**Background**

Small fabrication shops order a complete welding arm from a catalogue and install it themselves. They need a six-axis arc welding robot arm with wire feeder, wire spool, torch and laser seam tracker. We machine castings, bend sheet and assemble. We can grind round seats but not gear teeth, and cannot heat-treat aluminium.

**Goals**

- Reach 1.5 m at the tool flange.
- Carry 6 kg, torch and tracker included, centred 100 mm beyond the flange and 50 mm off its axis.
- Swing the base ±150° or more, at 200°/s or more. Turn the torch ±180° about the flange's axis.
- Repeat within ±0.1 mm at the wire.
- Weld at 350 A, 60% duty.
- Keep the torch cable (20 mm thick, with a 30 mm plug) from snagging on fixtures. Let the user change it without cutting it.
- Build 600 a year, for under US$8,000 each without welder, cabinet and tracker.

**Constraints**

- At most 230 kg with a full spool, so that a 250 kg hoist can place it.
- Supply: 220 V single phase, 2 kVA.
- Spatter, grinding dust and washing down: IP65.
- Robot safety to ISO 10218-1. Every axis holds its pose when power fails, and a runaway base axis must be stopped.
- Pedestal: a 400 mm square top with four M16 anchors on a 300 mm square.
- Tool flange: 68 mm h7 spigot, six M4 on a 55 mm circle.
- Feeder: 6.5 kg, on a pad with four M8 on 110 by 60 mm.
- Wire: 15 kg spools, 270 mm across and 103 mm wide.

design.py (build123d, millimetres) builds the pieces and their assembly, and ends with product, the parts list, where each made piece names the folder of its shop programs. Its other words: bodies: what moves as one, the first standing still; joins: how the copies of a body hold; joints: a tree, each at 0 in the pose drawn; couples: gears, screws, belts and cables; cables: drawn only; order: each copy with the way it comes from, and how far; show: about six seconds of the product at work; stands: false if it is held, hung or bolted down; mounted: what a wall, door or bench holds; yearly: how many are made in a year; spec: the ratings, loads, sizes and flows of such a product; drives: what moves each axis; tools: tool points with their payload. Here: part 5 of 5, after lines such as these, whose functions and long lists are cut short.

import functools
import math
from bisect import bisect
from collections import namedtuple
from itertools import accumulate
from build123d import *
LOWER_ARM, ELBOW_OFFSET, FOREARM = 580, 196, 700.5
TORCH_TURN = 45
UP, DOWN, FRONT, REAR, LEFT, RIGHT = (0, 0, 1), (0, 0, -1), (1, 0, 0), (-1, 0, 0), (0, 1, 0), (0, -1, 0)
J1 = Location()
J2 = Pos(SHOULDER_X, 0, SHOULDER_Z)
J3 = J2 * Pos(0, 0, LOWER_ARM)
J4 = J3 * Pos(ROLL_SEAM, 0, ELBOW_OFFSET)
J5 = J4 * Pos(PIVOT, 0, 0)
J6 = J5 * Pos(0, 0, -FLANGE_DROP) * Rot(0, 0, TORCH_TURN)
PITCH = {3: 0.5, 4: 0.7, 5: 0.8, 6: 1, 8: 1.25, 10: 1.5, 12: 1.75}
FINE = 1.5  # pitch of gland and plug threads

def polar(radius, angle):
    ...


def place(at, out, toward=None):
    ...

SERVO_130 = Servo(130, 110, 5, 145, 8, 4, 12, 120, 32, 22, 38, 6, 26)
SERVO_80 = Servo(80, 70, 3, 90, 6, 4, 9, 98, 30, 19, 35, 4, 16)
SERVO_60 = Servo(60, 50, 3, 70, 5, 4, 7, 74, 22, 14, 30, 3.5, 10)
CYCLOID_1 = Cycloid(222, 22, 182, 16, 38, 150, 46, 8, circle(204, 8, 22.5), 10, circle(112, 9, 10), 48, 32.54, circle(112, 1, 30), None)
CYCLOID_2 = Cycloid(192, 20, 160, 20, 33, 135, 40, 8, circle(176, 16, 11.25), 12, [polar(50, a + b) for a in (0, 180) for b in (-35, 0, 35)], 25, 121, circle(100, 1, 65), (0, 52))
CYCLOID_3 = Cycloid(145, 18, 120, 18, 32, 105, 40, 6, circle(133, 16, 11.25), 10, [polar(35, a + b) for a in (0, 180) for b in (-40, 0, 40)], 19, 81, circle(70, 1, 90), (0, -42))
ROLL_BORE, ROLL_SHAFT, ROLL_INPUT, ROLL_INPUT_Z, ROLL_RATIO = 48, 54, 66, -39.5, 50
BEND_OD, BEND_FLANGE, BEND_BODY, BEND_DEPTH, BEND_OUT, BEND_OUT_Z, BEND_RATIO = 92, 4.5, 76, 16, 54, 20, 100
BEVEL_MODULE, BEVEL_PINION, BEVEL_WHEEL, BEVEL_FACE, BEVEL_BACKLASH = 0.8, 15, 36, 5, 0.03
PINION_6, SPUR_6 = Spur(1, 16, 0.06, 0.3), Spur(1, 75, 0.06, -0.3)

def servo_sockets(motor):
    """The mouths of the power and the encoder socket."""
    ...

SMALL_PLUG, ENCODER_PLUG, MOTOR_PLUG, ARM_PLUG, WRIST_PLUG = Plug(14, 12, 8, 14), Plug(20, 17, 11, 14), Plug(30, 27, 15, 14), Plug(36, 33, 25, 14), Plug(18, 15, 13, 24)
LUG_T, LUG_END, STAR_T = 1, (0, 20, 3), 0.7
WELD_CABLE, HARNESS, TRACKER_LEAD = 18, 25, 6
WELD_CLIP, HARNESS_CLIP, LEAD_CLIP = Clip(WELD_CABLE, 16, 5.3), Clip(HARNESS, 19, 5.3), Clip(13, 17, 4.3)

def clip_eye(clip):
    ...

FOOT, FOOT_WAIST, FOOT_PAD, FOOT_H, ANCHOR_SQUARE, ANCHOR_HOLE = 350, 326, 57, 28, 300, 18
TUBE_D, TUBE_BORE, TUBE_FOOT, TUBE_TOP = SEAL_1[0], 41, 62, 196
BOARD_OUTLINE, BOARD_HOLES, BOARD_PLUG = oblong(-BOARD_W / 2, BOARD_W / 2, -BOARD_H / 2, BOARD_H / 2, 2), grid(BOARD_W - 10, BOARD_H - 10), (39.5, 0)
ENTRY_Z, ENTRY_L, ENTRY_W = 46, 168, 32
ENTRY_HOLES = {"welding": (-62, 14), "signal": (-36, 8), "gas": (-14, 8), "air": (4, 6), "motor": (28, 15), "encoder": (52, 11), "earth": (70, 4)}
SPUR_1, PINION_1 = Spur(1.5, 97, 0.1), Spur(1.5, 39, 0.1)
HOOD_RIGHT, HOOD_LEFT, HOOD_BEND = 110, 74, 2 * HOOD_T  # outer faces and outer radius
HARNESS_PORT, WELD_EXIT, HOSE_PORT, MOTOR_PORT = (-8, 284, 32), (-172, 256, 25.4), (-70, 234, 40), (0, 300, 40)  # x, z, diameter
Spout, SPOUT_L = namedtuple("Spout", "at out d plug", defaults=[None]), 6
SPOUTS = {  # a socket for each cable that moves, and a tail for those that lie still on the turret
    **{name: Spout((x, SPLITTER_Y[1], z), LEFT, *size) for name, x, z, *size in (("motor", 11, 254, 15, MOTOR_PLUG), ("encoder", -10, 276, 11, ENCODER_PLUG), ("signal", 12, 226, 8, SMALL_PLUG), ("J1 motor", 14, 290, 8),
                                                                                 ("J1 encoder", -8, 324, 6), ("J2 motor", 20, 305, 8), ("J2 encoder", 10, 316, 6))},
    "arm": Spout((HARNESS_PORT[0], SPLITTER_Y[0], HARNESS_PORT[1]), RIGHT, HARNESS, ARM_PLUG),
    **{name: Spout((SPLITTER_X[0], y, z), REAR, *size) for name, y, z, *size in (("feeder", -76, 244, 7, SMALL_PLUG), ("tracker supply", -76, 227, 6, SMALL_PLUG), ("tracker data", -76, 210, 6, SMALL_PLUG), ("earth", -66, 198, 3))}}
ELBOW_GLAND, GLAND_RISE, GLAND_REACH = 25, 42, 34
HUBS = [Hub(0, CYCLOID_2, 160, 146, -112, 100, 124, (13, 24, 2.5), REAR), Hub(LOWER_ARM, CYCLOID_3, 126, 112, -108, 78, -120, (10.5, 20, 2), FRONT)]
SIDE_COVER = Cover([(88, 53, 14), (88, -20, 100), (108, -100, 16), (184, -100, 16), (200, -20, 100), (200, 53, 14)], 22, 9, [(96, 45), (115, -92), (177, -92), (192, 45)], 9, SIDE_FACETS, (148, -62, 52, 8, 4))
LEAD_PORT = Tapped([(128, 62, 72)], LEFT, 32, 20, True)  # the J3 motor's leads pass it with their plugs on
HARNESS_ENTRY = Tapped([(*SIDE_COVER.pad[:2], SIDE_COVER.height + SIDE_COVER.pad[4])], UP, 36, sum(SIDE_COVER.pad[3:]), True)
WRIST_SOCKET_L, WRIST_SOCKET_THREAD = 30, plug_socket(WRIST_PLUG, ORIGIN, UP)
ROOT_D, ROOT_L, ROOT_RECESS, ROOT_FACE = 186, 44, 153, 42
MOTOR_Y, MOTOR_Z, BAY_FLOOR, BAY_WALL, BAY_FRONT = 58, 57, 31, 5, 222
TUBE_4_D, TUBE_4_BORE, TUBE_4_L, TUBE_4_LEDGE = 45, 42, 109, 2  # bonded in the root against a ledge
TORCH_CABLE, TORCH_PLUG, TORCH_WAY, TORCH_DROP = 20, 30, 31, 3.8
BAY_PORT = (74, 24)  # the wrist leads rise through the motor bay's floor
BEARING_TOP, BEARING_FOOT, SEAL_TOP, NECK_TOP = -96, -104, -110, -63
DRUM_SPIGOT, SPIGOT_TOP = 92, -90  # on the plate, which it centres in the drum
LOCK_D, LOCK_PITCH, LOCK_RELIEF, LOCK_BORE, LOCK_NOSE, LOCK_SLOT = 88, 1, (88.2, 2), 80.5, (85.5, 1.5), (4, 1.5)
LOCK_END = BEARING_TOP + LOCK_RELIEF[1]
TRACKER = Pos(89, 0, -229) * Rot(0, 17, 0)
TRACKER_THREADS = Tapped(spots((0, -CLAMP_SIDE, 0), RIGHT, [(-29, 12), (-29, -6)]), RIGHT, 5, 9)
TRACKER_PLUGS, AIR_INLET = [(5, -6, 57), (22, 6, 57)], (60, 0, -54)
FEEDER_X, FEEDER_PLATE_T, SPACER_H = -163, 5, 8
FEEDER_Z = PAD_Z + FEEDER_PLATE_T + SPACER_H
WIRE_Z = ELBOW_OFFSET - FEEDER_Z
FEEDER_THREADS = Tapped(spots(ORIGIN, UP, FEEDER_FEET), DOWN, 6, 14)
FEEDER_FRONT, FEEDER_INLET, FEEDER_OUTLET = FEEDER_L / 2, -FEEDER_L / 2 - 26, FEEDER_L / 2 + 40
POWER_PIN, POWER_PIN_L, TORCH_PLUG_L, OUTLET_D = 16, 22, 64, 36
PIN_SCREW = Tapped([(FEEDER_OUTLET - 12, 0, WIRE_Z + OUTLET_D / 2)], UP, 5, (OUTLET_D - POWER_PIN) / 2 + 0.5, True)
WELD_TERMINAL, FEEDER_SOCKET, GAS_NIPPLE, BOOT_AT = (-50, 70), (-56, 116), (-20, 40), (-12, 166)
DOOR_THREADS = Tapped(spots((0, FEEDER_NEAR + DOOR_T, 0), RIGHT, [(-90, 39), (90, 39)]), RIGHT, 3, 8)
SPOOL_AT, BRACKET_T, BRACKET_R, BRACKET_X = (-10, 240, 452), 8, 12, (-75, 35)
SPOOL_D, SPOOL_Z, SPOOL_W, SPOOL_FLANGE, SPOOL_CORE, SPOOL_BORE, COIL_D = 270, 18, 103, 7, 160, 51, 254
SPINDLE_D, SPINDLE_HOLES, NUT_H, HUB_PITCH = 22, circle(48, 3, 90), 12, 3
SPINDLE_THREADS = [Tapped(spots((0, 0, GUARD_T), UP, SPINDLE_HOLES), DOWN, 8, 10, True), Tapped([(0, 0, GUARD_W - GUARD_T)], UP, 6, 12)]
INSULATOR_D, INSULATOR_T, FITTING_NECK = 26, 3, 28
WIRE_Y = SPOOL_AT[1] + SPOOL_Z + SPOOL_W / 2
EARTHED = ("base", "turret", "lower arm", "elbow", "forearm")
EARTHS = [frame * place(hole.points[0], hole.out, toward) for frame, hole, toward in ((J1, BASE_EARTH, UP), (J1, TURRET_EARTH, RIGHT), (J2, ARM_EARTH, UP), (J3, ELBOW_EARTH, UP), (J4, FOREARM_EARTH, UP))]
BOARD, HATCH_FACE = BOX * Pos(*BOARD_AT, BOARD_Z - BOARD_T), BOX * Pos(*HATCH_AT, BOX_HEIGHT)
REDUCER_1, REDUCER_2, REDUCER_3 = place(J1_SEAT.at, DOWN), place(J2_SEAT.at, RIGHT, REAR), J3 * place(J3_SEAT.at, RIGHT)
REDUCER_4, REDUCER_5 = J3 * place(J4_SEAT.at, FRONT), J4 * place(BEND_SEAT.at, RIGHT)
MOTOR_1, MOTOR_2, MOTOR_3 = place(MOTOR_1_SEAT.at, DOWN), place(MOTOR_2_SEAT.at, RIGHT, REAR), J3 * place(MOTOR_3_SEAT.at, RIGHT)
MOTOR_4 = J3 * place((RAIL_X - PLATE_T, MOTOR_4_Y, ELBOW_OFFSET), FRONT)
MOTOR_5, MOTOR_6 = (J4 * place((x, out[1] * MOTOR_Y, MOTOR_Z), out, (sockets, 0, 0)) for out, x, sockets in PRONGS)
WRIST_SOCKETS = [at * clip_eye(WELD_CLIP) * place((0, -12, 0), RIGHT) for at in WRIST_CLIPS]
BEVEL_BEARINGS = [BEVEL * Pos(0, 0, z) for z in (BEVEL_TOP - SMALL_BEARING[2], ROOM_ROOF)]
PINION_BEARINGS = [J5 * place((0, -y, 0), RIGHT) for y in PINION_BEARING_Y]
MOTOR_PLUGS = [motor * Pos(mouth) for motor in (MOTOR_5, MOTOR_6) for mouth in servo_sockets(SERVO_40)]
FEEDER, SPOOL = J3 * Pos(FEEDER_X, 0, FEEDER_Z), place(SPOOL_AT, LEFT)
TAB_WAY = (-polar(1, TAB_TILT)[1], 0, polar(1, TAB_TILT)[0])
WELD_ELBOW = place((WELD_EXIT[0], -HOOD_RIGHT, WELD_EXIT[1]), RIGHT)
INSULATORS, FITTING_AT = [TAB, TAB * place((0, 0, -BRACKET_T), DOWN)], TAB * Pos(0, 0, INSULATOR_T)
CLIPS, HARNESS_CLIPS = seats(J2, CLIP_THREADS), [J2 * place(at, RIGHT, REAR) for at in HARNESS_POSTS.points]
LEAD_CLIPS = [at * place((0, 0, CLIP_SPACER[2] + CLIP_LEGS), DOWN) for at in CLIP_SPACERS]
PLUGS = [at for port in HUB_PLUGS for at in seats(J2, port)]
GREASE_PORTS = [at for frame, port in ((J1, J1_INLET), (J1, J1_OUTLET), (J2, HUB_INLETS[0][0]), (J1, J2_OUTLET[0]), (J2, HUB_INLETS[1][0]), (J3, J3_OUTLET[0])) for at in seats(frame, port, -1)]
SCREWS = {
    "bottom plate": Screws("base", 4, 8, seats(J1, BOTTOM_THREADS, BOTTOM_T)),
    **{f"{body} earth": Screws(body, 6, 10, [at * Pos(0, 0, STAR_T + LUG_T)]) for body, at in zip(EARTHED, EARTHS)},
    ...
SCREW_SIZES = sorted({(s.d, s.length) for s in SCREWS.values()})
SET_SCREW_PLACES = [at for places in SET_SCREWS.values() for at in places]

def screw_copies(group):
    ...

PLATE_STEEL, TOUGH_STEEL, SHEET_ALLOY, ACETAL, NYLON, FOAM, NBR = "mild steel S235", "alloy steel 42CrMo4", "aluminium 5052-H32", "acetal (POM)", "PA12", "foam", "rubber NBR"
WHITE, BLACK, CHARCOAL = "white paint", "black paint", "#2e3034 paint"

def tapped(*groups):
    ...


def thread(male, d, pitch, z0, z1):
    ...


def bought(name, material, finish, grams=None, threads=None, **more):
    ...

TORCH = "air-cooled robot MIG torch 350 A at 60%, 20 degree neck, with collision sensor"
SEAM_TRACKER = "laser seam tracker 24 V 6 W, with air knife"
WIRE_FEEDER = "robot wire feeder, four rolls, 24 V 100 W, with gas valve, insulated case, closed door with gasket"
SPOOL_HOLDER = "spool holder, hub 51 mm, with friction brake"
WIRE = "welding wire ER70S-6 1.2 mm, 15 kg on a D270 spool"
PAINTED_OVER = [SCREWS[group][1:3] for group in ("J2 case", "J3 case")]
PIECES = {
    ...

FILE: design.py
    "Lead gland": bought("split cable gland M32x1.5 for two leads with plugs, IP68", "PA6", "black plastic", threads=thread(True, LEAD_PORT.d, FINE, 0, -8)),
    "Harness gland": bought("split conduit gland M36x1.5, IP68", "PA6", "black plastic", threads=thread(True, HARNESS_ENTRY.d, FINE, 0, -8)),
    **{name: bought(f"rubber-lined P-clip {clip.d} mm, steel, for M{int(clip.hole)}", "steel", "black rubber") for name, clip in (("Cable clip", WELD_CLIP), ("Harness clip", HARNESS_CLIP), ("Lead clip", LEAD_CLIP))},
    "Clip spacer": bought("spacer sleeve 4.3 x 7 x 12, steel", "steel", "zinc steel"),
    "Collision sensor": bought(TORCH, "aluminium", "aluminium", 850), "Torch boot": bought(TORCH, "PA6", "#232427 plastic", 450), "Torch neck": bought(TORCH, "brass", "brass", 650),
    "Neck nut": bought(TORCH, "brass", "chrome", 170), "Gas nozzle": bought(TORCH, "copper", "nickel", 80),
    "Tracker body": bought(SEAM_TRACKER, "aluminium", "#b5231f paint", 380, tapped(TRACKER_THREADS)), "Tracker head": bought(SEAM_TRACKER, "aluminium", "aluminium", 140),
    "Spatter shield": bought(SEAM_TRACKER, "aluminium", BLACK, 80),
    "Wire feeder": bought(WIRE_FEEDER, "PA6", "#1d1e21 plastic", 5900, tapped(FEEDER_THREADS, DOOR_THREADS, PIN_SCREW)), "Feeder door": bought(WIRE_FEEDER, "steel", "#5c5f70 paint", 540), "Feeder gasket": bought(WIRE_FEEDER, NBR, "black rubber"),
    "Torch cable plug": bought("power pin and strain relief of a through-arm torch cable, 350 A", "PA6", "#1d1e21 plastic", 90),
    "Terminal boot": bought(WIRE_FEEDER, "PVC", "#9c1f22 plastic", 60), "Feeder spacer": bought("insulating spacer 6.6 x 20 x 8, PA6-GF30", "PA6-GF30", "black plastic"),
    "Spool spindle": bought(SPOOL_HOLDER, "steel", "zinc steel", 620, tapped(*SPINDLE_THREADS)),
    "Spool hub": bought(SPOOL_HOLDER, "PA6", "black plastic", 200, thread(True, SPOOL_BORE - 1, HUB_PITCH, SPOOL_Z + SPOOL_W, SPOOL_Z + SPOOL_W + NUT_H)),
    "Hub nut": bought("spool holder nut M50x3, polyamide", "PA6", "black plastic", threads=thread(False, SPOOL_BORE - 1, HUB_PITCH, 0, NUT_H)),
    "Spool": bought(WIRE, "PS", "#77787d plastic", 650), "Wire coil": bought(WIRE, "steel", "#c99383 metal", 15000),
    "Guard back": bought("spool cover for 300 mm spools, clear, back shell", "PC", "clear"), "Guard lid": bought("spool cover for 300 mm spools, clear, lid", "PC", "clear"),
    "Conduit fitting": bought("quick coupling for wire conduit, M12", "brass", "blackened steel", 45, thread(True, 12, PITCH[12], 0, -FITTING_NECK)),
    "Insulating bush": bought("insulating shoulder bush for M12, 12 x 16 x 26, PA6-GF30", "PA6-GF30", "black plastic"),
    "Nut M12": {"bought": "ISO4032 M12"}, **{f"Washer M{d}": {"bought": f"ISO7089 M{d}"} for d in (4, 10, 12)}, "Set screw M3x3": {"bought": "ISO4026 M3x3"},
    **{f"Screw M{d}x{length}": {"bought": f"ISO4762 M{d}x{length}", "finish": WHITE if (d, length) in PAINTED_OVER else "blackened steel"} for d, length in SCREW_SIZES},
}
PIECES["Wrist plate"]["threads"] = thread(False, LOCK_D, LOCK_PITCH, SPIGOT_TOP, LOCK_END)
PIECES["Bearing lock ring"]["threads"] = thread(True, LOCK_D, LOCK_PITCH, BEARING_TOP + LOCK_NOSE[1], SPIGOT_TOP)


# ---------------------------------------------------------------- what moves as one
def each(*names):
    return [name if name.rpartition("-")[2].isdigit() else f"{name}-1" for name in names]


def copies(name, *numbers):
    return [f"{name}-{k}" for k in numbers]


def unit_parts(axis):
    return [f"{name}-1" for name in PIECES if name.startswith(f"{axis} reducer")]


def rings(piece, *numbers):
    return [f"{piece} {ring}-{k}" for k in numbers for ring in ("outer", "inner")]


def earth_parts(body):
    return [f"Earth {piece}-{EARTHED.index(body) + 1}" for piece in ("lock washer", "lug")]


def motor_parts(frame, k=1):
    return [f"Servomotor {frame}-{k}", f"Servomotor {frame} shaft-{k}"]


TORCH_PARTS = each("Collision sensor", "Torch boot", "Torch neck", "Neck nut", "Gas nozzle")
TRACKER_PARTS, FEEDER_PARTS = each("Tracker body", "Tracker head", "Spatter shield"), each("Wire feeder", "Feeder door", "Feeder gasket", "Terminal boot")
HUB_WASHERS = [copies(f"Washer M{hub.unit.out_screw}", *range(1, len(hub.unit.out_holes) + 1)) for hub in HUBS]
LINKS = {
    "base": each("Base", *earth_parts("base")),
    "turret": each("Turret", "J1 reducer case", "J1 case O-ring", "Stop pin", "J1 pointer", "J1 seal", *copies("Grease port plug", 2, 4), "J1 motor O-ring", "Servomotor 130-1", "Servomotor 130-2", "Loom splitter",
                   *copies("Signal plug", 1, 2, 3, 4), "Encoder trunk plug", "Motor trunk plug", "Harness plug",
                   "Turret cover", "Access panel", "Harness grommet", *copies("Cover grommet", 1, 2), "Welding elbow", "Elbow nut", "J2 seal", "J2 reducer case", "J2 case O-ring",
                   "Spool bracket", *copies("Insulating bush", 1, 2), "Conduit fitting", "Nut M12", "Guard back", "Guard lid", "Spool spindle", *earth_parts("turret")),
    "lower arm": each("Lower arm", "J2 reducer carrier", "J2 output O-ring", "J3 reducer carrier", "J3 output O-ring", "J2 pointer", "J3 pointer", *copies("Dowel 8x20", 2, 3), *HUB_WASHERS[0], *HUB_WASHERS[1],
                      *(name for piece in ("Grease plug", "Plug ring", "Inlet O-ring", "Cable clip", "Harness clip") for name in copies(piece, 1, 2)), *copies("Grease port plug", 3, 5), *earth_parts("lower arm")),
    "elbow": each("Elbow housing", "J3 seal", "J3 reducer case", "J3 case O-ring", "Grease port plug-6", "Servomotor 80", "Lead gland", "Zero plate-1", "J4 pointer", "J4 reducer case", "J4 motor plate", "Servomotor 60", "J4 belt", *copies("Washer M4", 1, 2, 3, 4),
                  "J4 belt guard", *copies("Cable clip", 3, 4), *copies("Wrist socket", 1, 2), *copies("Wrist plug", 1, 2), "Torch cable plug",
                  "Side gasket", "Elbow side cover", "Harness gland", "Rear gasket", "Elbow rear cover", "Torch grommet", "Feeder plate", *copies("Feeder spacer", 1, 2, 3, 4), *FEEDER_PARTS, *earth_parts("elbow")),
    "forearm": each("Forearm", "J4 reducer output", "J4 cable tube", "J4 liner", "Bay grommet", "Zero plate-2", *copies("Wrist motor plate", 1, 2), *copies("Servomotor 40", 1, 2), *copies("Washer M4", 5, 6, 7, 8), "J5 belt", "J6 belt", "J5 reducer case",
                    "Trunnion bearing outer", *copies("Belt gasket", 1, 2), "Left belt cover", "Right belt cover", *earth_parts("forearm"),
                    "Dowel 5x16", *copies("Wrist motor plug", 1, 2, 3, 4), *copies("Clip spacer", 1, 2, 3), *copies("Lead clip", 1, 2, 3)),
    "wrist": each("Wrist housing", "J5 reducer output", "Trunnion", "Trunnion bearing inner", *copies("Bearing 698 outer", 1, 2), "Bearing 688 outer", "Bearing 608 outer", "Bearing retainer", "Neck seal", "Wrist plate",
                  "Flange bearing outer", "Bearing lock ring", "Flange seal", "Dowel 3x10-1"),
    "flange": each("Tool flange", "Flange wheel", "Wrist liner", "Flange bearing inner", "Dowel 3x10-2", "Torch adapter", "Dowel 8x14", "Dowel 4x10", *TORCH_PARTS, "Tracker clamp", "Clamp cap", "Tracker link", *TRACKER_PARTS),
    "J1 input": each("J1 reducer input", "J1 wheel"),
    "J1 rotor": each("Servomotor 130 shaft-1", "J1 pinion", "End washer"),
    "J2 rotor": each("Servomotor 130 shaft-2", "J2 reducer input"),
    "J3 rotor": each("Servomotor 80 shaft", "J3 reducer input"),
    "J4 input": each("J4 reducer input", "J4 pulley"),
    "J4 rotor": each("Servomotor 60 shaft", "J4 motor pulley", "Set screw M3x3-1"),
    "J5 rotor": each("Servomotor 40 shaft-1", "J5 pulley-1", "Set screw M3x3-2"),
    "J5 input": each("J5 reducer input", "J5 pulley-2", "Set screw M3x3-3"),
    "J6 rotor": each("Servomotor 40 shaft-2", "J6 motor pulley", "Set screw M3x3-4"),
    "J6 pinion": each("Bevel pinion", "J6 input pulley", *copies("Bearing 698 inner", 1, 2), "Shim ring-1", "Spacer ring", "Set screw M3x3-5"),
    "bevel shaft": each("Bevel shaft", "Bevel wheel", "Flange pinion", "Bearing 688 inner", "Bearing 608 inner", "Shim ring-2", *copies("Spring pin", 1, 2)),
    "spool": each("Spool hub", "Spool", "Wire coil", "Hub nut"),
}
PRESSED = [("J1 cable tube", "Base"), ("J1 seal", "Turret"), ("J2 seal", "Turret"), ("J3 seal", "Elbow housing"), ("Neck seal", "Wrist housing"), ("Flange seal", "Wrist plate"), ("Terminal boot", "Wire feeder"),
           ("Tube bush-1", "J1 cable tube"), ("Tube bush-2", "J1 cable tube"), *((f"Dowel 8x20-{k}", f"J{k} reducer carrier") for k in (1, 2, 3)),
           ("Dowel 5x16", "Forearm"), ("Dowel 3x10-1", "Wrist housing"), ("Dowel 3x10-2", "Flange wheel"), ("Dowel 8x14", "Torch adapter"), ("Dowel 4x10", "Torch adapter"),
           *((f"Wrist motor plug-{k}", f"Servomotor 40-{(k + 1) // 2}") for k in (1, 2, 3, 4)), *((f"Spring pin-{k}", "Bevel shaft") for k in (1, 2)),
           *((f"Bearing 698 inner-{k}", "Bevel pinion") for k in (1, 2)), ("Bearing 608 inner", "Bevel shaft"), ("Bearing 688 inner", "Bevel shaft")]
BONDED = [("Stop pin", "Turret"), ("J4 cable tube", "Forearm"), ("Trunnion bearing outer", "Forearm"), ("Bearing 698 outer-1", "Trunnion"), ("Bearing 698 outer-2", "Trunnion"), ("Bearing 688 outer", "Wrist housing")]  # with retaining compound


def hinge(name, on, moves, frame, axis, **more):
    return {"name": name, "type": "hinge", "on": on, "moves": moves, "at": list(frame.position), "axis": list(axis), **more}


def rotor(name, on, frame, axis):
    return hinge(name, on, name, frame, axis)


def geared(follows, drive, ratio, follower, driver, **more):
    return {"follows": follows, "drive": drive, "ratio": ratio, "between": each(follower, driver), **more}


def belted(follows, drive, follower, driver, loop, **more):
    return {"follows": follows, "drive": drive, "between": each(follower, driver), "belt": f"{loop}-1", **more}


def drive(joint, motor, rated, peak, speed, **more):
    return {"joint": joint, "by": motor, "rated": rated, "peak": peak, "speed": speed, "brake": True, **more}


# ---------------------------------------------------------------- order of assembly
def put(names, way=None, travel=0):
    return {"put": [n if n[0] == "@" else each(n)[0] for n in ([names] if isinstance(names, str) else names)], **({"from": list(way), "travel": travel} if way else {})}


def axis_of(frame):
    return tuple(round(v, 4) for v in Plane(frame).z_dir)


def screw_in(*groups, travel=60):
    return [put(screw_copies(group), axis_of(SCREWS[group].places[0]), SCREWS[group].length + travel) for group in groups]


def set_screw_in(k):
    return put(f"Set screw M3x3-{k}", axis_of(SET_SCREW_PLACES[k - 1]), 40)


def built(name, steps, way, travel):
    return [{"group": name, "steps": steps}, put(f"@{name}", way, travel)]


def earthed(body):
    out = axis_of(EARTHS[EARTHED.index(body)])
    return [*(put(name, out, 180) for name in earth_parts(body)), *screw_in(f"{body} earth", travel=180)]


def plugged(k):
    return [put(f"{piece}-{k}", axis_of(PLUGS[k - 1]), 80) for piece in ("Plug ring", "Grease plug")]


def port_plug(k):
    return put(f"Grease port plug-{k}", axis_of(GREASE_PORTS[k - 1]), 80)


def hub_fixed(axis, k):
    return [put(HUB_WASHERS[k - 1], RIGHT, 80), *screw_in(f"{axis} hub"), *plugged(k), port_plug(2 * k + 1)]


def motor_plug_in(k):
    """By the hand window in the far prong, and then on to its socket."""
    plane = Plane(MOTOR_PLUGS[k - 1])
    return {"put": [f"Wrist motor plug-{k}"], "path": [list(plane.x_dir * 8), list(plane.z_dir * -90)]}


def wrist_connector(k):
    """In its clip, by the rear window and down to the guard."""
    name, out = f"wrist connector {k}", axis_of(WRIST_SOCKETS[k - 1])
    return [{"group": name, "steps": [put(f"Wrist socket-{k}"), put(f"Cable clip-{k + 2}", out, 30), put(f"Wrist plug-{k}", out, 20)]}, {"put": [f"@{name}"], "path": [[-4, 0, 0], [0, (-14, 22)[k - 1], 45], [-120, 0, 0]]}]


def wound(name):
    return {"put": each(name), "in_place": "wound"}


def cycloid_drive(axis, motor, k):
    return [put(f"{axis} seal", RIGHT, 120), *built(f"{axis} reducer", [put(unit_parts(axis)), put(f"Dowel 8x20-{k + 1}", RIGHT, 30), put(f"{axis} case O-ring", LEFT, 80), put([f"{axis} output O-ring", f"Inlet O-ring-{k}"], RIGHT, 20)], RIGHT, 160), *screw_in(f"{axis} case"),
            put(motor, LEFT, 120), *screw_in(f"{axis} motor", travel=150), *screw_in(f"{axis} input"), port_plug(2 * k + 2)]


def belt_motor(axis, plate, motor, pulley_name, set_screw_number, out):
    return [put(plate), put(motor, tuple(-v for v in out), 50), *screw_in(f"{axis} motor", travel=100), put(pulley_name, out, 30), set_screw_in(set_screw_number)]


TOWARD_TRACKER, CLAMP_SIDE_WAY = (*polar(1, TORCH_TURN), 0), (*polar(1, TORCH_TURN - 90), 0)
# Each reducer is filled from its inlet until grease leaves by its outlet, and a tenth is drawn off again as room to expand. It runs warm for 20 minutes before the outlet is plugged for good.
ORDER = [
    put("Base"), put("J1 cable tube", UP, 150), put("Tube bush-1", DOWN, 90), *earthed("base"),
    *built("turret", [
        put("Turret"), put("Stop pin", DOWN, 60), put("J1 seal", DOWN, 70),
        *built("J1 reducer", [put(unit_parts("J1")), put("Dowel 8x20-1", DOWN, 30), put("J1 wheel", UP, 20), *screw_in("J1 wheel"), put("J1 case O-ring", UP, 40), put("J1 output O-ring", DOWN, 20)], DOWN, 100), *screw_in("J1 case")], UP, 150),
    *screw_in("J1 carrier"), put("Tube bush-2", UP, 30), put("J1 pointer", RIGHT, 20), *screw_in("J1 pointer"),
    *built("J1 motor", [put(motor_parts(130, 1)), put("J1 motor O-ring", DOWN, 45), put("J1 pinion", DOWN, 45), put("End washer", DOWN, 10), *screw_in("J1 pinion")], UP, 80), *screw_in("J1 motor", travel=150),
    port_plug(1), port_plug(2), *earthed("turret"), put("Loom splitter", UP, 30), *screw_in("splitter", travel=150),
    {"put": each("Signal plug", "Encoder trunk plug", "Motor trunk plug"), "path": [[0, 16, 0], [0, 0, 150]]},
    put(copies("Signal plug", 2, 3, 4), REAR, 10), put("Harness plug", RIGHT, 20), *cycloid_drive("J2", motor_parts(130, 2), 1),
    put("Lower arm", RIGHT, 60), *hub_fixed("J2", 1), *earthed("lower arm"), put("J2 pointer", REAR, 20), *screw_in("J2 pointer"),

    *built("elbow", [
        put("Elbow housing"), *earthed("elbow"), *cycloid_drive("J3", motor_parts(80), 2), put("Lead gland", LEFT, 40), put("Zero plate-1", RIGHT, 30), *screw_in("J3 zero"),
        *built("J4 reducer", [put(unit_parts("J4")), put("J4 pulley", REAR, 20), *screw_in("J4 pulley")], FRONT, 90), *screw_in("J4 case"),
        *built("J4 motor", belt_motor("J4", "J4 motor plate", motor_parts(60), "J4 motor pulley", 1, FRONT), REAR, 130), wound("J4 belt"),
        put(copies("Washer M4", 1, 2, 3, 4), REAR, 110), *screw_in("J4 plate", travel=100),
        {"put": each("J4 belt guard"), "path": [[-34, 0, 0], [0, 7, 0], [-110, 0, 0]]}, *wrist_connector(1), *wrist_connector(2), *screw_in("J4 guard", "J4 guard post", travel=100)], LEFT, 60),
    *hub_fixed("J3", 2), put("J3 pointer", FRONT, 20), *screw_in("J3 pointer"), put(copies("Harness clip", 1, 2), RIGHT, 70), *screw_in("harness clips"),
    *built("forearm", [put("Forearm"), put("Dowel 5x16", REAR, 40), put("J4 cable tube", REAR, 50), put("Bay grommet", DOWN, 20)], FRONT, 110), *screw_in("forearm", travel=180),
    put("J4 liner", FRONT, 240), *screw_in("J4 liner", travel=180), *earthed("forearm"),
    put("J4 pointer", RIGHT, 20), *screw_in("J4 pointer"), put("Zero plate-2", FRONT, 20), *screw_in("J5 zero"),
    *built("wrist", [
        put("Wrist housing"), put("Dowel 3x10-1", LEFT, 20), put("Neck seal", DOWN, 40),
        *built("bevel shaft", [put("Bevel shaft"), put(rings("Bearing 688", 1), UP, 30), put("Shim ring-2", DOWN, 40), put(rings("Bearing 608", 1), DOWN, 40), put("Flange pinion", DOWN, 30), put("Spring pin-1", RIGHT, 20)], DOWN, 110),
        put("Bearing retainer", DOWN, 40), *screw_in("retainer"), {"put": each("Bevel wheel"), "path": [[0, 0, 11.5], [0, -50, 0]]}, put("Spring pin-2", RIGHT, 40),
        *built("flange", [put("Wrist plate"), put(rings("Flange bearing", 1), UP, 30), put("Bearing lock ring", UP, 20), *built("flange wheel", [put("Flange wheel"), put("Dowel 3x10-2", DOWN, 20)], UP, 30),
                          put("Wrist liner", DOWN, 70), put("Tool flange", DOWN, 30), *screw_in("tool flange", "under the dowel"), put("Flange seal", DOWN, 30)], DOWN, 60),
        *screw_in("wrist plate")], FRONT, 130),
    put(unit_parts("J5"), LEFT, 40), *screw_in("J5 case", "J5 output"),
    *built("trunnion", [put("Trunnion"), put(rings("Trunnion bearing", 1), LEFT, 30), put(rings("Bearing 698", 2), LEFT, 30), put("Spacer ring", LEFT, 30), put(rings("Bearing 698", 1), LEFT, 30),
                        put("Shim ring-1", LEFT, 30), put("Bevel pinion", LEFT, 40)], RIGHT, 40),
    *screw_in("trunnion"), put("J5 pulley-2", LEFT, 20), set_screw_in(3), put("J6 input pulley", RIGHT, 20), set_screw_in(5),
    *built("J5 motor", belt_motor("J5", "Wrist motor plate-1", motor_parts(40, 1), "J5 pulley-1", 2, LEFT), LEFT, 130),
    *built("J6 motor", belt_motor("J6", "Wrist motor plate-2", motor_parts(40, 2), "J6 motor pulley", 4, RIGHT), RIGHT, 130), *(motor_plug_in(k) for k in (1, 2, 3, 4)),
    wound("J5 belt"), put(copies("Washer M4", 5, 6), LEFT, 30), *screw_in("J5 plate"), wound("J6 belt"), put(copies("Washer M4", 7, 8), RIGHT, 30), *screw_in("J6 plate"),
    put("Belt gasket-1", LEFT, 30), put("Left belt cover", LEFT, 30), *screw_in("left belt cover"), put("Belt gasket-2", RIGHT, 30), put("Right belt cover", RIGHT, 30), *screw_in("right belt cover"),
    put(copies("Clip spacer", 1, 2, 3), RIGHT, 30), put(copies("Lead clip", 1, 2, 3), RIGHT, 30), *screw_in("lead clips"),
    put("Side gasket", RIGHT, 30), put("Elbow side cover", RIGHT, 30), *screw_in("side cover"), put("Harness gland", RIGHT, 30),
    put("Rear gasket", REAR, 30), put("Elbow rear cover", REAR, 30), *screw_in("rear cover"),
    *built("turret cover", [put("Turret cover"), put("Cover grommet-2", LEFT, 20), put("Welding elbow", RIGHT, 40), put("Elbow nut", LEFT, 40), *screw_in("cover spares")], UP, 170), *screw_in("turret cover"),
    *built("access panel", [put("Access panel"), put(["Harness grommet", "Cover grommet-1"], RIGHT, 20)], RIGHT, 30), *screw_in("access panel"),
    *built("connector box", [put("Connector box"), put(copies("Heavy connector", 1, 2), REAR, 30), *screw_in("heavy connectors"), put(["Welding socket", "Signal socket", "Gas fitting", "Air fitting"], REAR, 30),
                             put("Battery board", FRONT, 100), *screw_in("battery board", travel=90), put("Box gasket", FRONT, 20),
                             *built("partition", [put("Box partition"), put("Cable entry", REAR, 20)], FRONT, 20)], REAR, 40),
    *screw_in("connector box", travel=100), put("Hatch gasket", REAR, 30), put("Battery hatch", REAR, 30), *screw_in("battery hatch"),
    put("Bottom plate", DOWN, 20), *screw_in("bottom plate"), put(copies("Cable clip", 1, 2), RIGHT, 20), *screw_in("clips"),
    put("Feeder plate", UP, 20), *screw_in("feeder plate"), put(copies("Feeder spacer", 1, 2, 3, 4), UP, 20), put(FEEDER_PARTS, UP, 60), *screw_in("feeder", "feeder door"),
    {"put": each("Torch cable plug"), "path": [[POWER_PIN_L + 2, 0, 0], [0, 0, -TORCH_DROP], [380, 0, 0]]}, *screw_in("power pin", travel=10), put("Torch grommet", REAR, 15),
    *built("spool holder", [put("Spool bracket"), *(put(f"Insulating bush-{k}", axis_of(at), 20) for k, at in enumerate(INSULATORS, 1)), put("Conduit fitting", TAB_WAY, 40), put("Nut M12", axis_of(INSULATORS[1]), 20),
                            put("Guard back", LEFT, 30), put(["Spool spindle", "Spool hub"], LEFT, 60), *screw_in("spool spindle")], UP, 30), *screw_in("spool bracket"),
    put(["Spool", "Wire coil"], LEFT, 140), put("Hub nut", LEFT, 30), put("Guard lid", LEFT, 120), *screw_in("spool guard"),
    *built("torch adapter", [put("Torch adapter"), put("Dowel 8x14", UP, 20)], DOWN, 20), *screw_in("torch adapter"), put("Dowel 4x10", DOWN, 20), put(TORCH_PARTS, DOWN, 20),
    *({"put": [name], "path": [[0, 0, -13], [*polar(30, TORCH_TURN + 22.5 + 45 * k), 0]]} for k, name in enumerate(screw_copies("torch"))),
    put("Tracker clamp", TOWARD_TRACKER, 30), put("Clamp cap", tuple(-v for v in TOWARD_TRACKER), 30), *screw_in("tracker clamp"),
    put("Tracker link", CLAMP_SIDE_WAY, 20), *screw_in("tracker link"), put(TRACKER_PARTS, TOWARD_TRACKER, 60), *screw_in("tracker"),
]

# ---------------------------------------------------------------- cables
def way(body, frame, *points):
    return [(body, (frame * Pos(at)).position) for at in points]


def cable(d, *stretches, finish="black rubber"):
    """Each point takes the direction of the circle through it and its neighbours; an end, that of its last stretch."""
    stations = [station for stretch in stretches for station in stretch]
    steps = [b - a for (_, a), (_, b) in zip(stations, stations[1:])]
    headings = [steps[0], *(u / u.dot(u) + v / v.dot(v) for u, v in zip(steps, steps[1:])), steps[-1]]
    return {"d": d, "finish": finish, "through": [[body, [round(v, 1) for v in at], [round(v, 3) for v in heading.normalized()]] for (body, at), heading in zip(stations, headings)]}


def swing(centre, radius, angles, heights, count):
    """Points on an arc about an upright axis, after its start; it eases from one height to the other."""
    steps = [k / count for k in range(1, count + 1)]
    return [centre + Vector(*polar(radius, angles[0] + (angles[1] - angles[0]) * f), heights[0] + (heights[1] - heights[0]) * (1 - math.cos(math.pi * f)) / 2) for f in steps]


# A twist loop: its radius and height in the base, the bearing and height at which it comes to the tube, and its places at the tube's foot and top
Loop = namedtuple("Loop", "radius z bearing low foot top")


def up_the_tube(name, start, loop):
    """From a connector in the box, through the partition, in a loose turn round the base's floor and up the J1 tube."""
    (lane, d), (x0, y0, z0), wall = ENTRY_HOLES[name], start, -FOOT / 2
    ogee = [(x0 + (wall - 6 - x0) * f, y0 + (lane - y0) * g, z0 + (ENTRY_Z - z0) * g) for f, g in ((0, 0), (0.27, 0.14), (0.5, 0.5), (0.73, 0.86), (1, 1))]
    inside, bend, outward, left = Vector(wall + 2, lane), max(3.6 * d, 30), Vector(polar(1, loop.bearing)), Vector(polar(1, loop.bearing - 90))
    rise = Vector(loop.foot) + outward * bend
    first, last = (inside.length ** 2 - loop.radius ** 2) / (2 * (loop.radius + lane)), (loop.radius ** 2 - rise.length ** 2) / (2 * (loop.radius + rise.dot(left)))
    centres = inside + Vector(RIGHT) * first, rise + left * last  # of the bends on to the turn and off it
    on, off = (math.degrees(math.atan2(at.Y, at.X)) + 360 for at in centres)
    floor = [*swing(centres[0], first, (90, on % 360 - 180), (ENTRY_Z, loop.z), 3), *swing(Vector(), loop.radius, (on % 360, off), (loop.z, loop.z), 8),
             *swing(centres[1], last, (off, loop.bearing + 450), (loop.z, loop.low), 4)]
    upward = [rise + Vector(0, 0, loop.low + bend - down) - outward * along for down, along in (polar(bend, a) for a in (30, 60, 90))]
    return way("base", J1, *ogee, (wall + 2, lane, ENTRY_Z), *floor, *upward) + way("turret", J1, (*loop.top, TUBE_TOP - 30), (*loop.top, TUBE_TOP))


def from_spout(name):
    at, out, _, plug = SPOUTS[name]
    return way("turret", place(at, out), *((0, 0, z) for z in ((plug.length - 4, plug.length) if plug else (0, SPOUT_L))))


def spouted(name, *stretches):
    return cable(SPOUTS[name].d, from_spout(name), *stretches)


def trunk(name, start, loop, *points):
    return spouted(name, way("turret", J1, *points), up_the_tube(name, start, loop)[::-1])


def up_the_arm(dx, dy, slack=(0, 0)):
    """Beside the welding cable, from the turret cover past both clips; between these it hangs out by slack."""
    lower, upper = (at * clip_eye(WELD_CLIP) for at in CLIPS)
    (x, y, z0), z1 = lower.position, upper.position.Z
    clipped = [(x + k * slack[0], y + k * slack[1], z) for k, z in ((0.7, z0), (1, (z0 + z1) / 2), (0.7, z1))]
    return way("turret", Pos(0, dy, -dx), (20, -165, 262)) + way("lower arm", Pos(dx, dy, 0), (140, -212, 345), (172, -216, 460), (152, -204, 570), *clipped, (138, -208, 940))


def through_clips(body, places, clip, way_along, dx=0, dz=0):
    return [station for at in places for station in way(body, at * clip_eye(clip), (dx, -7 * way_along, dz), (dx, 7 * way_along, dz))]


def through_hose_port(dx, dz):
    x, z = HOSE_PORT[0] + dx, HOSE_PORT[1] + dz
    return way("turret", J1, (x, 4 - HOOD_RIGHT, z), (x, -7 - HOOD_RIGHT, z), (x + 35, -44 - HOOD_RIGHT, z + 4))


# Service loops between the last tie on the lower arm and the first clip on the forearm: 1,020 or more, where the ends of J3 and J4 need 970
LEAD_LOOP = [(185, -290, 985), (222, -350, 1034), (268, -358, 1075), (310, -305, 1130), (276, -208, 1190), (244, -148, 1242), (258, -122, 1298), (318, -150, 1290), (380, -180, 1254), (428, -160, 1262), (456, -104, 1312)]
AIR_LOOP = [(205, -250, 968), (385, -320, 1005), (520, -372, 1060), (545, -362, 1146), (468, -280, 1230), (425, -180, 1288), (445, -105, 1325)]


def over_the_forearm(k, first, *points):
    """The tracker's k-th lead, from the lower arm to the loop at the wrist."""
    up, inward = polar(3.4, 120 * k)
    beside = Pos(0, -6 * k, 3 * k)
    return (way("lower arm", beside, first) + way("elbow", beside, *points)
            + [station for clip, (x, z) in zip(LEAD_CLIPS, ((200, 102), (470, 74), (547, -8))) for station in through_clips("forearm", [clip], LEAD_CLIP, 1, up, inward) + way("forearm", J4, (x, inward - 85, z + up))]
            + way("flange", J1, (1005, -78 + 14 * k, 1114 + 14 * k), (1115, -62 + 2 * k, 1076 + 7 * k)))


def from_gland(angle, radius=8.5):
    x, z = polar(radius, angle)
    return way("elbow", J3 * Pos(SIDE_COVER.pad[0] + x, 0, ELBOW_OFFSET + SIDE_COVER.pad[1] + z), (0, -152, 0), (0, -128, 0))


def to_socket(body, frame, motor, k):
    x, y, z = servo_sockets(motor)[k]
    return way(body, frame, (x + 6, y, z), (x, y, z))


def to_wrist_socket(k):
    return way("elbow", WRIST_SOCKETS[k], (0, 0, -WRIST_SOCKET_L), (0, 0, 6 - WRIST_SOCKET_L))


def to_the_bay(k, d, pin, turn, angle, port):
    """From that place in the k-th wrist plug, in a slack turn over the liner's sleeve, along its channel, and up through the bay's floor."""
    (y, z), (dx, dy), mouth = polar(TUBE_4_BORE / 2 - 0.4 - d / 2, 90 + angle), port, ROOT_FACE - TUBE_4_LEDGE - TUBE_4_L
    x = BAY_PORT[0] + dx
    return (way("elbow", WRIST_SOCKETS[k] * Pos(pin), (0, 0, WRIST_PLUG.length - 4), (0, 0, WRIST_PLUG.length)) + way("elbow", J3 * Pos(0, 0, ELBOW_OFFSET), *turn)
            + way("forearm", J4, (mouth - 5, y, z), (mouth + 3, y, z), (x - 30, y, z), (x - 22, y, z), (x, dy, BAY_FLOOR + 3)))


def wrist_lead(k, d, pin, turn, angle, port, *points):
    """It ends in the side of a motor's plug."""
    return cable(d, to_the_bay(k, d, pin, turn, angle, port), way("forearm", J4, *points))


def earth_wire(body, d, *stretches):
    """From a link's stud."""
    return cable(d, way(body, EARTHS[EARTHED.index(body)] * Pos(0, 0, STAR_T) * Pos(LUG_END), (0, 0, 0), (0, 8, 0)), *stretches, finish="green-yellow plastic")


# The cabinet is left out. It holds the six servo drives, the brake relays and the two-channel stop circuit, which cuts the drives and drops the brakes.
# Its controller caps what drives, brakes and controls draw together at 2 kVA, and has safety-rated limits for J1, J2 and J3 that trip the stop circuit.
# Motor rail: 220 V three-phase from each drive; peak 15 A to J1 and J2, 12 A to J3, 5 A to J4, 3 A to J5 and J6. First heavy connector, motor trunk (1.5, 1 and 0.5 mm2), loom splitter, a lead with a keyed plug to each motor; to J5 and J6 by the first wrist plug.
# The cabinet's breaker guards the supply, and each drive limits its motor's current and heat.
# Earth: from the first heavy connector to the stud in the base; cores in trunk and harness to the studs in turret, lower arm, elbow and forearm, and to each motor's frame.
# Brake rail: 24 V from the brake relays; 0.9 A to J1 and J2, 0.5 A to J3, 0.3 A to J4, J5 and J6. A pair in each motor lead.
# Encoder rail: 5 V, 0.15 A from each drive, with its serial pair. Second heavy connector, encoder trunk, loom splitter, a lead to each encoder; to J5 and J6 by the second wrist plug.
# Backup rail: 3.6 V, 0.3 mA from the battery board to the second heavy connector, and on in the encoder leads.
# Feeder rail: 24 V, 5 A from the welder for feed motor and gas valve; tracker rail: 24 V, 0.3 A and its data pair. Signal socket, signal trunk, loom splitter, feeder and tracker leads.
# The collision sensor's contact returns to the stop circuit in the torch cable and the feeder lead.
# Welding rail: 12 to 38 V, 350 A at 60% from the welder. Welding socket, 50 mm2 cable, feed-through elbow, feeder terminal, torch cable.
# The wiring is four looms, each made and tested on the bench and renewed alone: the three trunks, the splitter with its tails, the arm's harness and the wrist's harness.
# Each is drawn in by its small end, with the plugs on: the trunks' plugs pass the J1 tube, and every grommet and gland is split.
# The trunks are rated for torsion, and lie free for 0.95 m or more between partition and plug: J1's 165 degrees twist them by less than 175 a metre.
# The wrist's leads have a slack turn of 200 or more, where J4's ends need 170. A tie behind the steel tube holds them to the liner.
# Cable ties hold the thin leads and hoses to the welding cable; they are not drawn
CABLES = [
    # motor, encoder and signal trunks, and the welding cable to its elbow
    trunk("motor", (-259, 36, 57), Loop(120, 39, 147, 31, (10, -5), (10, 4)), (11, -12, 237)),
    trunk("encoder", (-259, 52, 117), Loop(108, 30, 111, 30, (7, 10), (0, 13)), (-2, 5, 257)),
    trunk("signal", (-261, -52, 53), Loop(139, 53, 203, 40, (-1, -14), (5, -14)), (9, -26, 219)),
    cable(14, up_the_tube("welding", (-255, -92, 53), Loop(138, 37, 176, 32, (-5, -4), (-10, -7))), way("turret", J1, (-14, -23, 236), (-40, -55, 257), (-79, -83, 261), (-135, -92, WELD_EXIT[1]), (WELD_EXIT[0] + ELBOW_GLAND / 2, -92, WELD_EXIT[1]))),
    cable(4, way("base", BOARD * Pos(BOARD_PLUG), (0, 0, 7), (0, 0, 8), (4.5, 0, 18), (14.5, 0, 22.5), (24, 0, 22.5))),
    earth_wire("base", 4, way("base", J1, (-155, 50, 59), (-160, 65, 48), (-172, 70, ENTRY_Z), (-182, 70, ENTRY_Z), (-215, 75, 51), (-247, 80, 57), (-259, 80, 57))),
    earth_wire("turret", 3, way("turret", J1, (-47, -72, 197)), from_spout("earth")[::-1]),
    earth_wire("lower arm", 3, way("lower arm", J2, (-18, -126, 67), (-17, -136, 88), (-17, -140, 106))),
    earth_wire("elbow", 3, way("elbow", J3, (120, 23, 122), (136, -21, 120), (152, -80, 124)), from_gland(300, 10)[::-1]),
    earth_wire("forearm", 3, way("forearm", J4, (67, -46, 62), (68, -25, 59), (68, -9, 48)),
               to_the_bay(0, 3, (0, 3.5), [(149, 76, 0), (132, 56, 55), (118, 14, 56), (132, -10, 26)], 36, (-3, -7))[::-1]),
    # J1 and J2 motors and encoders
    spouted("J1 motor", way("turret", J1, (16, -26, 290), (6, -9, 290)), to_socket("turret", MOTOR_1, SERVO_130, 0)[1:]),
    spouted("J1 encoder", way("turret", J1, (-6, -22, 324), (-15, -7, 324)), to_socket("turret", MOTOR_1, SERVO_130, 1)[1:]),
    spouted("J2 motor", way("turret", J1, (17, 15, 302), (3, HOOD_LEFT - 6, 298), (3, HOOD_LEFT + 6, 299), (18, 122, 350), (36, 137, 428)), to_socket("turret", MOTOR_2, SERVO_130, 0)),
    spouted("J2 encoder", way("turret", J1, (6, 15, 311), (-4, HOOD_LEFT - 6, 302), (-4, HOOD_LEFT + 6, 303), (12, 148, 355), (52, 171, 432)), to_socket("turret", MOTOR_2, SERVO_130, 1)),
    # the arm's harness in its sleeve, through the lower arm to the elbow
    spouted("arm", way("turret", J1, (HARNESS_PORT[0], -118, HARNESS_PORT[1]), (53, -203, 311)),
            way("lower arm", J1, (142, -189, 399), (149, -152, 500)), through_clips("lower arm", HARNESS_CLIPS, HARNESS_CLIP, -1), way("lower arm", J1, (134, -170, 990), (136, -228, 1066)),
            way("elbow", J1, (226, -258, 1133), (294, -221, 1158), (313, -172, 1160.5), (313, -152, 1160.5))),
    # J3 and J4 motors and encoders
    cable(7, from_gland(215), way("elbow", J3, (136, -60, 116), (126, -2, 83), (125, 45, 72), (125, 84, 72), (116, 106, 42), (88, 104, 4)), to_socket("elbow", MOTOR_3, SERVO_80, 0)),
    cable(5, from_gland(262, 9.5), way("elbow", J3, (145, -60, 112), (141, 1, 85), (131.5, 45, 72), (131.5, 86, 72), (120, 122, 42), (82, 128, 3)), to_socket("elbow", MOTOR_3, SERVO_80, 1)),
    cable(5, from_gland(132, 9.5), way("elbow", J3, (132, -78, 145), (111, -27, 151), (102, -9, 177)), to_socket("elbow", MOTOR_4, SERVO_60, 0)),
    cable(5, from_gland(168, 9.5), way("elbow", J3, (124, -80, 140), (104, -29, 156), (86, -17, 180)), to_socket("elbow", MOTOR_4, SERVO_60, 1)),
    # power and encoder lines to the wrist's connectors, and on to the J5 and J6 motors
    cable(10, from_gland(10, 7), way("elbow", J3, (157, -60, 126), (155, -8, 119)), to_wrist_socket(0)),
    cable(7, from_gland(85), way("elbow", J3, (143, -85, 141)), to_wrist_socket(1)),
    wrist_lead(0, 6, (-3.2, 0), [(150, 71, 0), (136, 56, 50), (124, 22, 55), (133, 3, 29)], -9, (5, -2), (81, -3, 50)),
    wrist_lead(1, 4.5, (-2.5, 0), [(130, 47, -39), (120, 58, 6), (115, 26, 37), (130, -5, 25)], 23, (0, -4), (80, -13, 45), (86, -24, 50)),
    wrist_lead(0, 6, (3.2, 0), [(158, 75, 3), (144, 57, 49), (132, 26, 55), (138, 9, 25)], -29, (1, 6), (76, 3, 51), (86, 8, 76), (104, 13, 82), (165, 7, 83), (180, 10, 80), (196, 12, 64)),
    wrist_lead(1, 4.5, (2.5, 0), [(136, 48, -40), (126, 51, 4), (122, 26, 34), (134, -1, 22)], 8, (-4, 2), (70, 3, 55), (77, 14, 76), (100, 19, 82), (167, 26, 81), (181, 28, 74), (190, 28, 64)),
    # welding cable, gas hose and feeder lead
    cable(WELD_CABLE, way("turret", WELD_ELBOW, (GLAND_REACH, 0, GLAND_RISE), (GLAND_REACH + 20, 0, GLAND_RISE)), up_the_arm(0, 0), way("lower arm", J1, (99, -232, 1041)),
          way("elbow", J1, (148, -204, 1131), (186, -112, 1180), (130, -52, FEEDER_Z + WELD_TERMINAL[1] + J3.position.Z)), way("elbow", FEEDER, (FEEDER_FRONT + 14, *WELD_TERMINAL)), finish="#3a3c40 rubber"),
    cable(8, up_the_tube("gas", (-267, -22, 67), Loop(130, 50, 165, 42, (-8, 8), (-13, 4))), way("turret", J1, (-21, -8, 223), (-36, -48, 238), (-63, -72, 236)), through_hose_port(*polar(5.5, 144)), up_the_arm(-15, 0), way("lower arm", J1, (66, -232, 1030)),
          way("elbow", J1, (120, -180, 1112), (168, -84, 1150), (146, -24, 1164)), way("elbow", FEEDER, (FEEDER_FRONT + 24, *GAS_NIPPLE), (FEEDER_FRONT + 16, *GAS_NIPPLE))),
    spouted("feeder", way("turret", J1, (-60, -85, 242)), through_hose_port(*polar(6, 72)), up_the_arm(-9, -15), way("lower arm", J1, (100, -258, 1035)),
          way("elbow", J1, (180, -205, 1140), (186, -110, 1222), (146, -58, 1240)), way("elbow", FEEDER, (FEEDER_FRONT + 20, *FEEDER_SOCKET), (FEEDER_FRONT + 12, *FEEDER_SOCKET))),
    # the tracker's supply, data lead and air hose; their loops stand out ahead of the wrist, with slack for the ends of J5 and J6
    *(spouted(name, way("turret", J1, (-57 - 3 * k, -83, 229 - 13 * k)), through_hose_port(*polar(6.5, -72 * k)), up_the_arm(3 + 7 * k, -15 + k, (-22, -14)), over_the_forearm(k, *LEAD_LOOP),
            way("flange", J1, (1128 + 8 * k, -6 + 6 * k, 1027)), way("flange", J6 * TRACKER * Pos(TRACKER_PLUGS[k]), (14, 0, 50), (0, 0, 10), (0, 0, 0))) for k, name in enumerate(("tracker supply", "tracker data"))),
    cable(TRACKER_LEAD, up_the_tube("air", (-267, -22, 37), Loop(118, 53, 131, 36, (-1, 15), (-10, 12))), way("turret", J1, (-26, 2, 219), (-36, -46, 224), (-67, -76, 228)), through_hose_port(*polar(6.5, 216)), up_the_arm(16, -8, (-18, -22)),
          over_the_forearm(2, *AIR_LOOP), way("flange", J1, (1145, -12, 1027), (1095, 45, 915)), way("flange", J6 * TRACKER * Pos(AIR_INLET), (42, 0, 30), (8, 0, 0), (0, 0, 0))),
    # torch cable with liner, gas and current: 906 long from its plug, where the straight wrist needs 887; the rest bows out in the fork
    cable(TORCH_CABLE, way("elbow", J3 * Pos(0, 0, ELBOW_OFFSET), (FEEDER_X + FEEDER_OUTLET + TORCH_PLUG_L, 0, 0), (58, 0, 0), (70, 0, 0)),
          way("forearm", J4, *((x, 0, -TORCH_DROP) for x in (-120, -105, 80, 95)), (222, 0, 14), (375, 0, 54)),
          way("wrist", J5, (-22, 0, 16), (0, 0, -54), (0, 0, -70), (0, 0, -100)), way("flange", J6, (0, 0, -20), (0, 0, -100))),
    # wire conduit, whose loop has slack for the ends of J2 and J3, and the wire on its way to it
    cable(9, way("turret", FITTING_AT, (0, 0, 26), (0, 0, 46)), way("turret", J1, (-570, 358, 694), (-828, 372, 762), (-977, 334, 864)), way("elbow", J1, (-992, 260, 994), (-888, 180, 1094), (-648, 80, 1186), (-372, 0, 1221)),
          way("elbow", FEEDER, (FEEDER_INLET - 60, 0, WIRE_Z), (FEEDER_INLET, 0, WIRE_Z))),
    cable(1.2, way("turret", Pos(SPOOL_AT[0], WIRE_Y, SPOOL_AT[2]) * Rot(0, -122, 0), (0, 0, COIL_D / 2 + 0.6), (110, 0, COIL_D / 2 + 0.6)), way("turret", FITTING_AT, (0, 0, -FITTING_NECK), (0, 0, 26)), finish="copper"),
]

product = {
    "name": "Six-axis arc welding robot",
    "yearly": 600,
    "pieces": PIECES,
    "bodies": {body: parts + [name for group, s in SCREWS.items() if s.body == body for name in screw_copies(group)] for body, parts in LINKS.items()},
    "joins": [*([*each(*pair), "press"] for pair in PRESSED), *([*each(*pair), "glue"] for pair in BONDED), ["Tracker clamp-1", "Torch neck-1", "clamp"], ["Clamp cap-1", "Torch neck-1", "clamp"],
              *([f"Cable clip-{k + 2}", f"Wrist socket-{k}", "clamp"] for k in (1, 2))],
    "joints": [
        hinge("J1", "base", "turret", REDUCER_1, UP, range=[-165, 165]),
        hinge("J2", "turret", "lower arm", REDUCER_2, LEFT, range=[-42, 155]),
        hinge("J3", "lower arm", "elbow", REDUCER_3, LEFT, range=[-80, 80]),
        hinge("J4", "elbow", "forearm", REDUCER_4, FRONT, range=[-150, 150]),
        hinge("J5", "forearm", "wrist", J5, LEFT, range=[-195, 40]),
        hinge("J6", "wrist", "flange", J5 * Pos(0, 0, BEARING_FOOT), UP, range=[-220 - TORCH_TURN, 220 - TORCH_TURN]),
        rotor("J1 input", "turret", REDUCER_1, UP), rotor("J1 rotor", "turret", MOTOR_1, UP), rotor("J2 rotor", "turret", MOTOR_2, LEFT), rotor("J3 rotor", "elbow", MOTOR_3, LEFT),
        rotor("J4 input", "elbow", REDUCER_4, FRONT), rotor("J4 rotor", "elbow", MOTOR_4, FRONT), rotor("J5 input", "forearm", REDUCER_5, LEFT), rotor("J5 rotor", "forearm", MOTOR_5, LEFT),
        rotor("bevel shaft", "wrist", BEVEL_BEARINGS[0], UP), rotor("J6 pinion", "wrist", PINION_BEARINGS[0], LEFT), rotor("J6 rotor", "forearm", MOTOR_6, LEFT),
        hinge("spool", "turret", "spool", SPOOL, LEFT, holds_by=["Spool hub-1", "Spool spindle-1"]),
    ],
    "couples": [
        geared("J1 input", "J1", -CYCLOID_1.ratio, "J1 reducer input", "J1 reducer carrier", unit=True),
        geared("J1 rotor", "J1 input", -SPUR_1.teeth / PINION_1.teeth, "J1 pinion", "J1 wheel"),
        geared("J2 rotor", "J2", CYCLOID_2.ratio, "J2 reducer input", "J2 reducer carrier", unit=True),
        geared("J3 rotor", "J3", -CYCLOID_3.ratio, "J3 reducer input", "J3 reducer carrier", unit=True),
        geared("J4 input", "J4", -ROLL_RATIO, "J4 reducer input", "J4 reducer output", unit=True),
        belted("J4 rotor", "J4 input", "J4 motor pulley", "J4 pulley", "J4 belt"),
        geared("J5 input", "J5", -BEND_RATIO, "J5 reducer input", "J5 reducer output", unit=True),
        belted("J5 rotor", "J5 input", "J5 pulley-1", "J5 pulley-2", "J5 belt"),
        geared("bevel shaft", "J6", -SPUR_6.teeth / PINION_6.teeth, "Flange pinion", "Flange wheel"),
        geared("J6 pinion", "bevel shaft", -BEVEL_WHEEL / BEVEL_PINION, "Bevel pinion", "Bevel wheel"),
        belted("J6 rotor", "J6 pinion", "J6 motor pulley", "J6 input pulley", "J6 belt"),
    ],
    # Rated: the motor's torque through its gearing, less losses. Peak, for speeding up: up to three times that, within what the reducer bears.
    # J6's peak loads the tooth roots with 130 MPa in the spur pair and 200 in the bevels; its motor's own peak in a snag, 40 N m, with 470 and 740, about half of what breaks them.
    "drives": [
        drive("J1", motor_parts(130, 1), 390, 980, 259), drive("J2", motor_parts(130, 2), 600, 1500, 160), drive("J3", motor_parts(80), 167, 412, 296),
        drive("J4", motor_parts(60), 42, 125, 294), drive("J5", motor_parts(40, 1), 22, 54, 294), drive("J6", motor_parts(40, 2), 6, 11, 427, **{"with": "J5"}),
    ],
    "tools": [{"on": "Tool flange-1", "at": list(J6.position), "payload_kg": 6}],
    "cables": CABLES,
    "order": ORDER,
    "show": [
        {"move": {"J1": -30, "J2": 22, "J3": 8, "J4": 20, "J5": -42, "J6": 30}, "seconds": 1.5},
        {"move": {"J1": 30, "J4": -20, "J6": -60, "spool": -240}, "seconds": 2.5, "steady": True},
        {"move": {"J1": 15, "J2": -8, "J3": -18, "J4": 0, "J5": -125, "J6": -200}, "seconds": 1.2},
        {"move": {"J1": 0, "J2": 0, "J3": 0, "J5": 0, "J6": 0}, "seconds": 1.2},
    ],
    "stands": False,
    "mounted": ["Base-1"],
    # IP65 is meant for what is live or greased, and is to be tested: connector box, splitter, feeder, motors, plugs and reducers are each sealed. The turret cover and the hollow joints only keep spatter out, and the spool's cover has an open slot for the wire.
    "spec": {"grams": 202000, "volts": 220, "watts": 2000, "ip": 65, "mates": [["Tool flange-1", "PCD 55"], ["Base-1", "holes 300"]]},
}
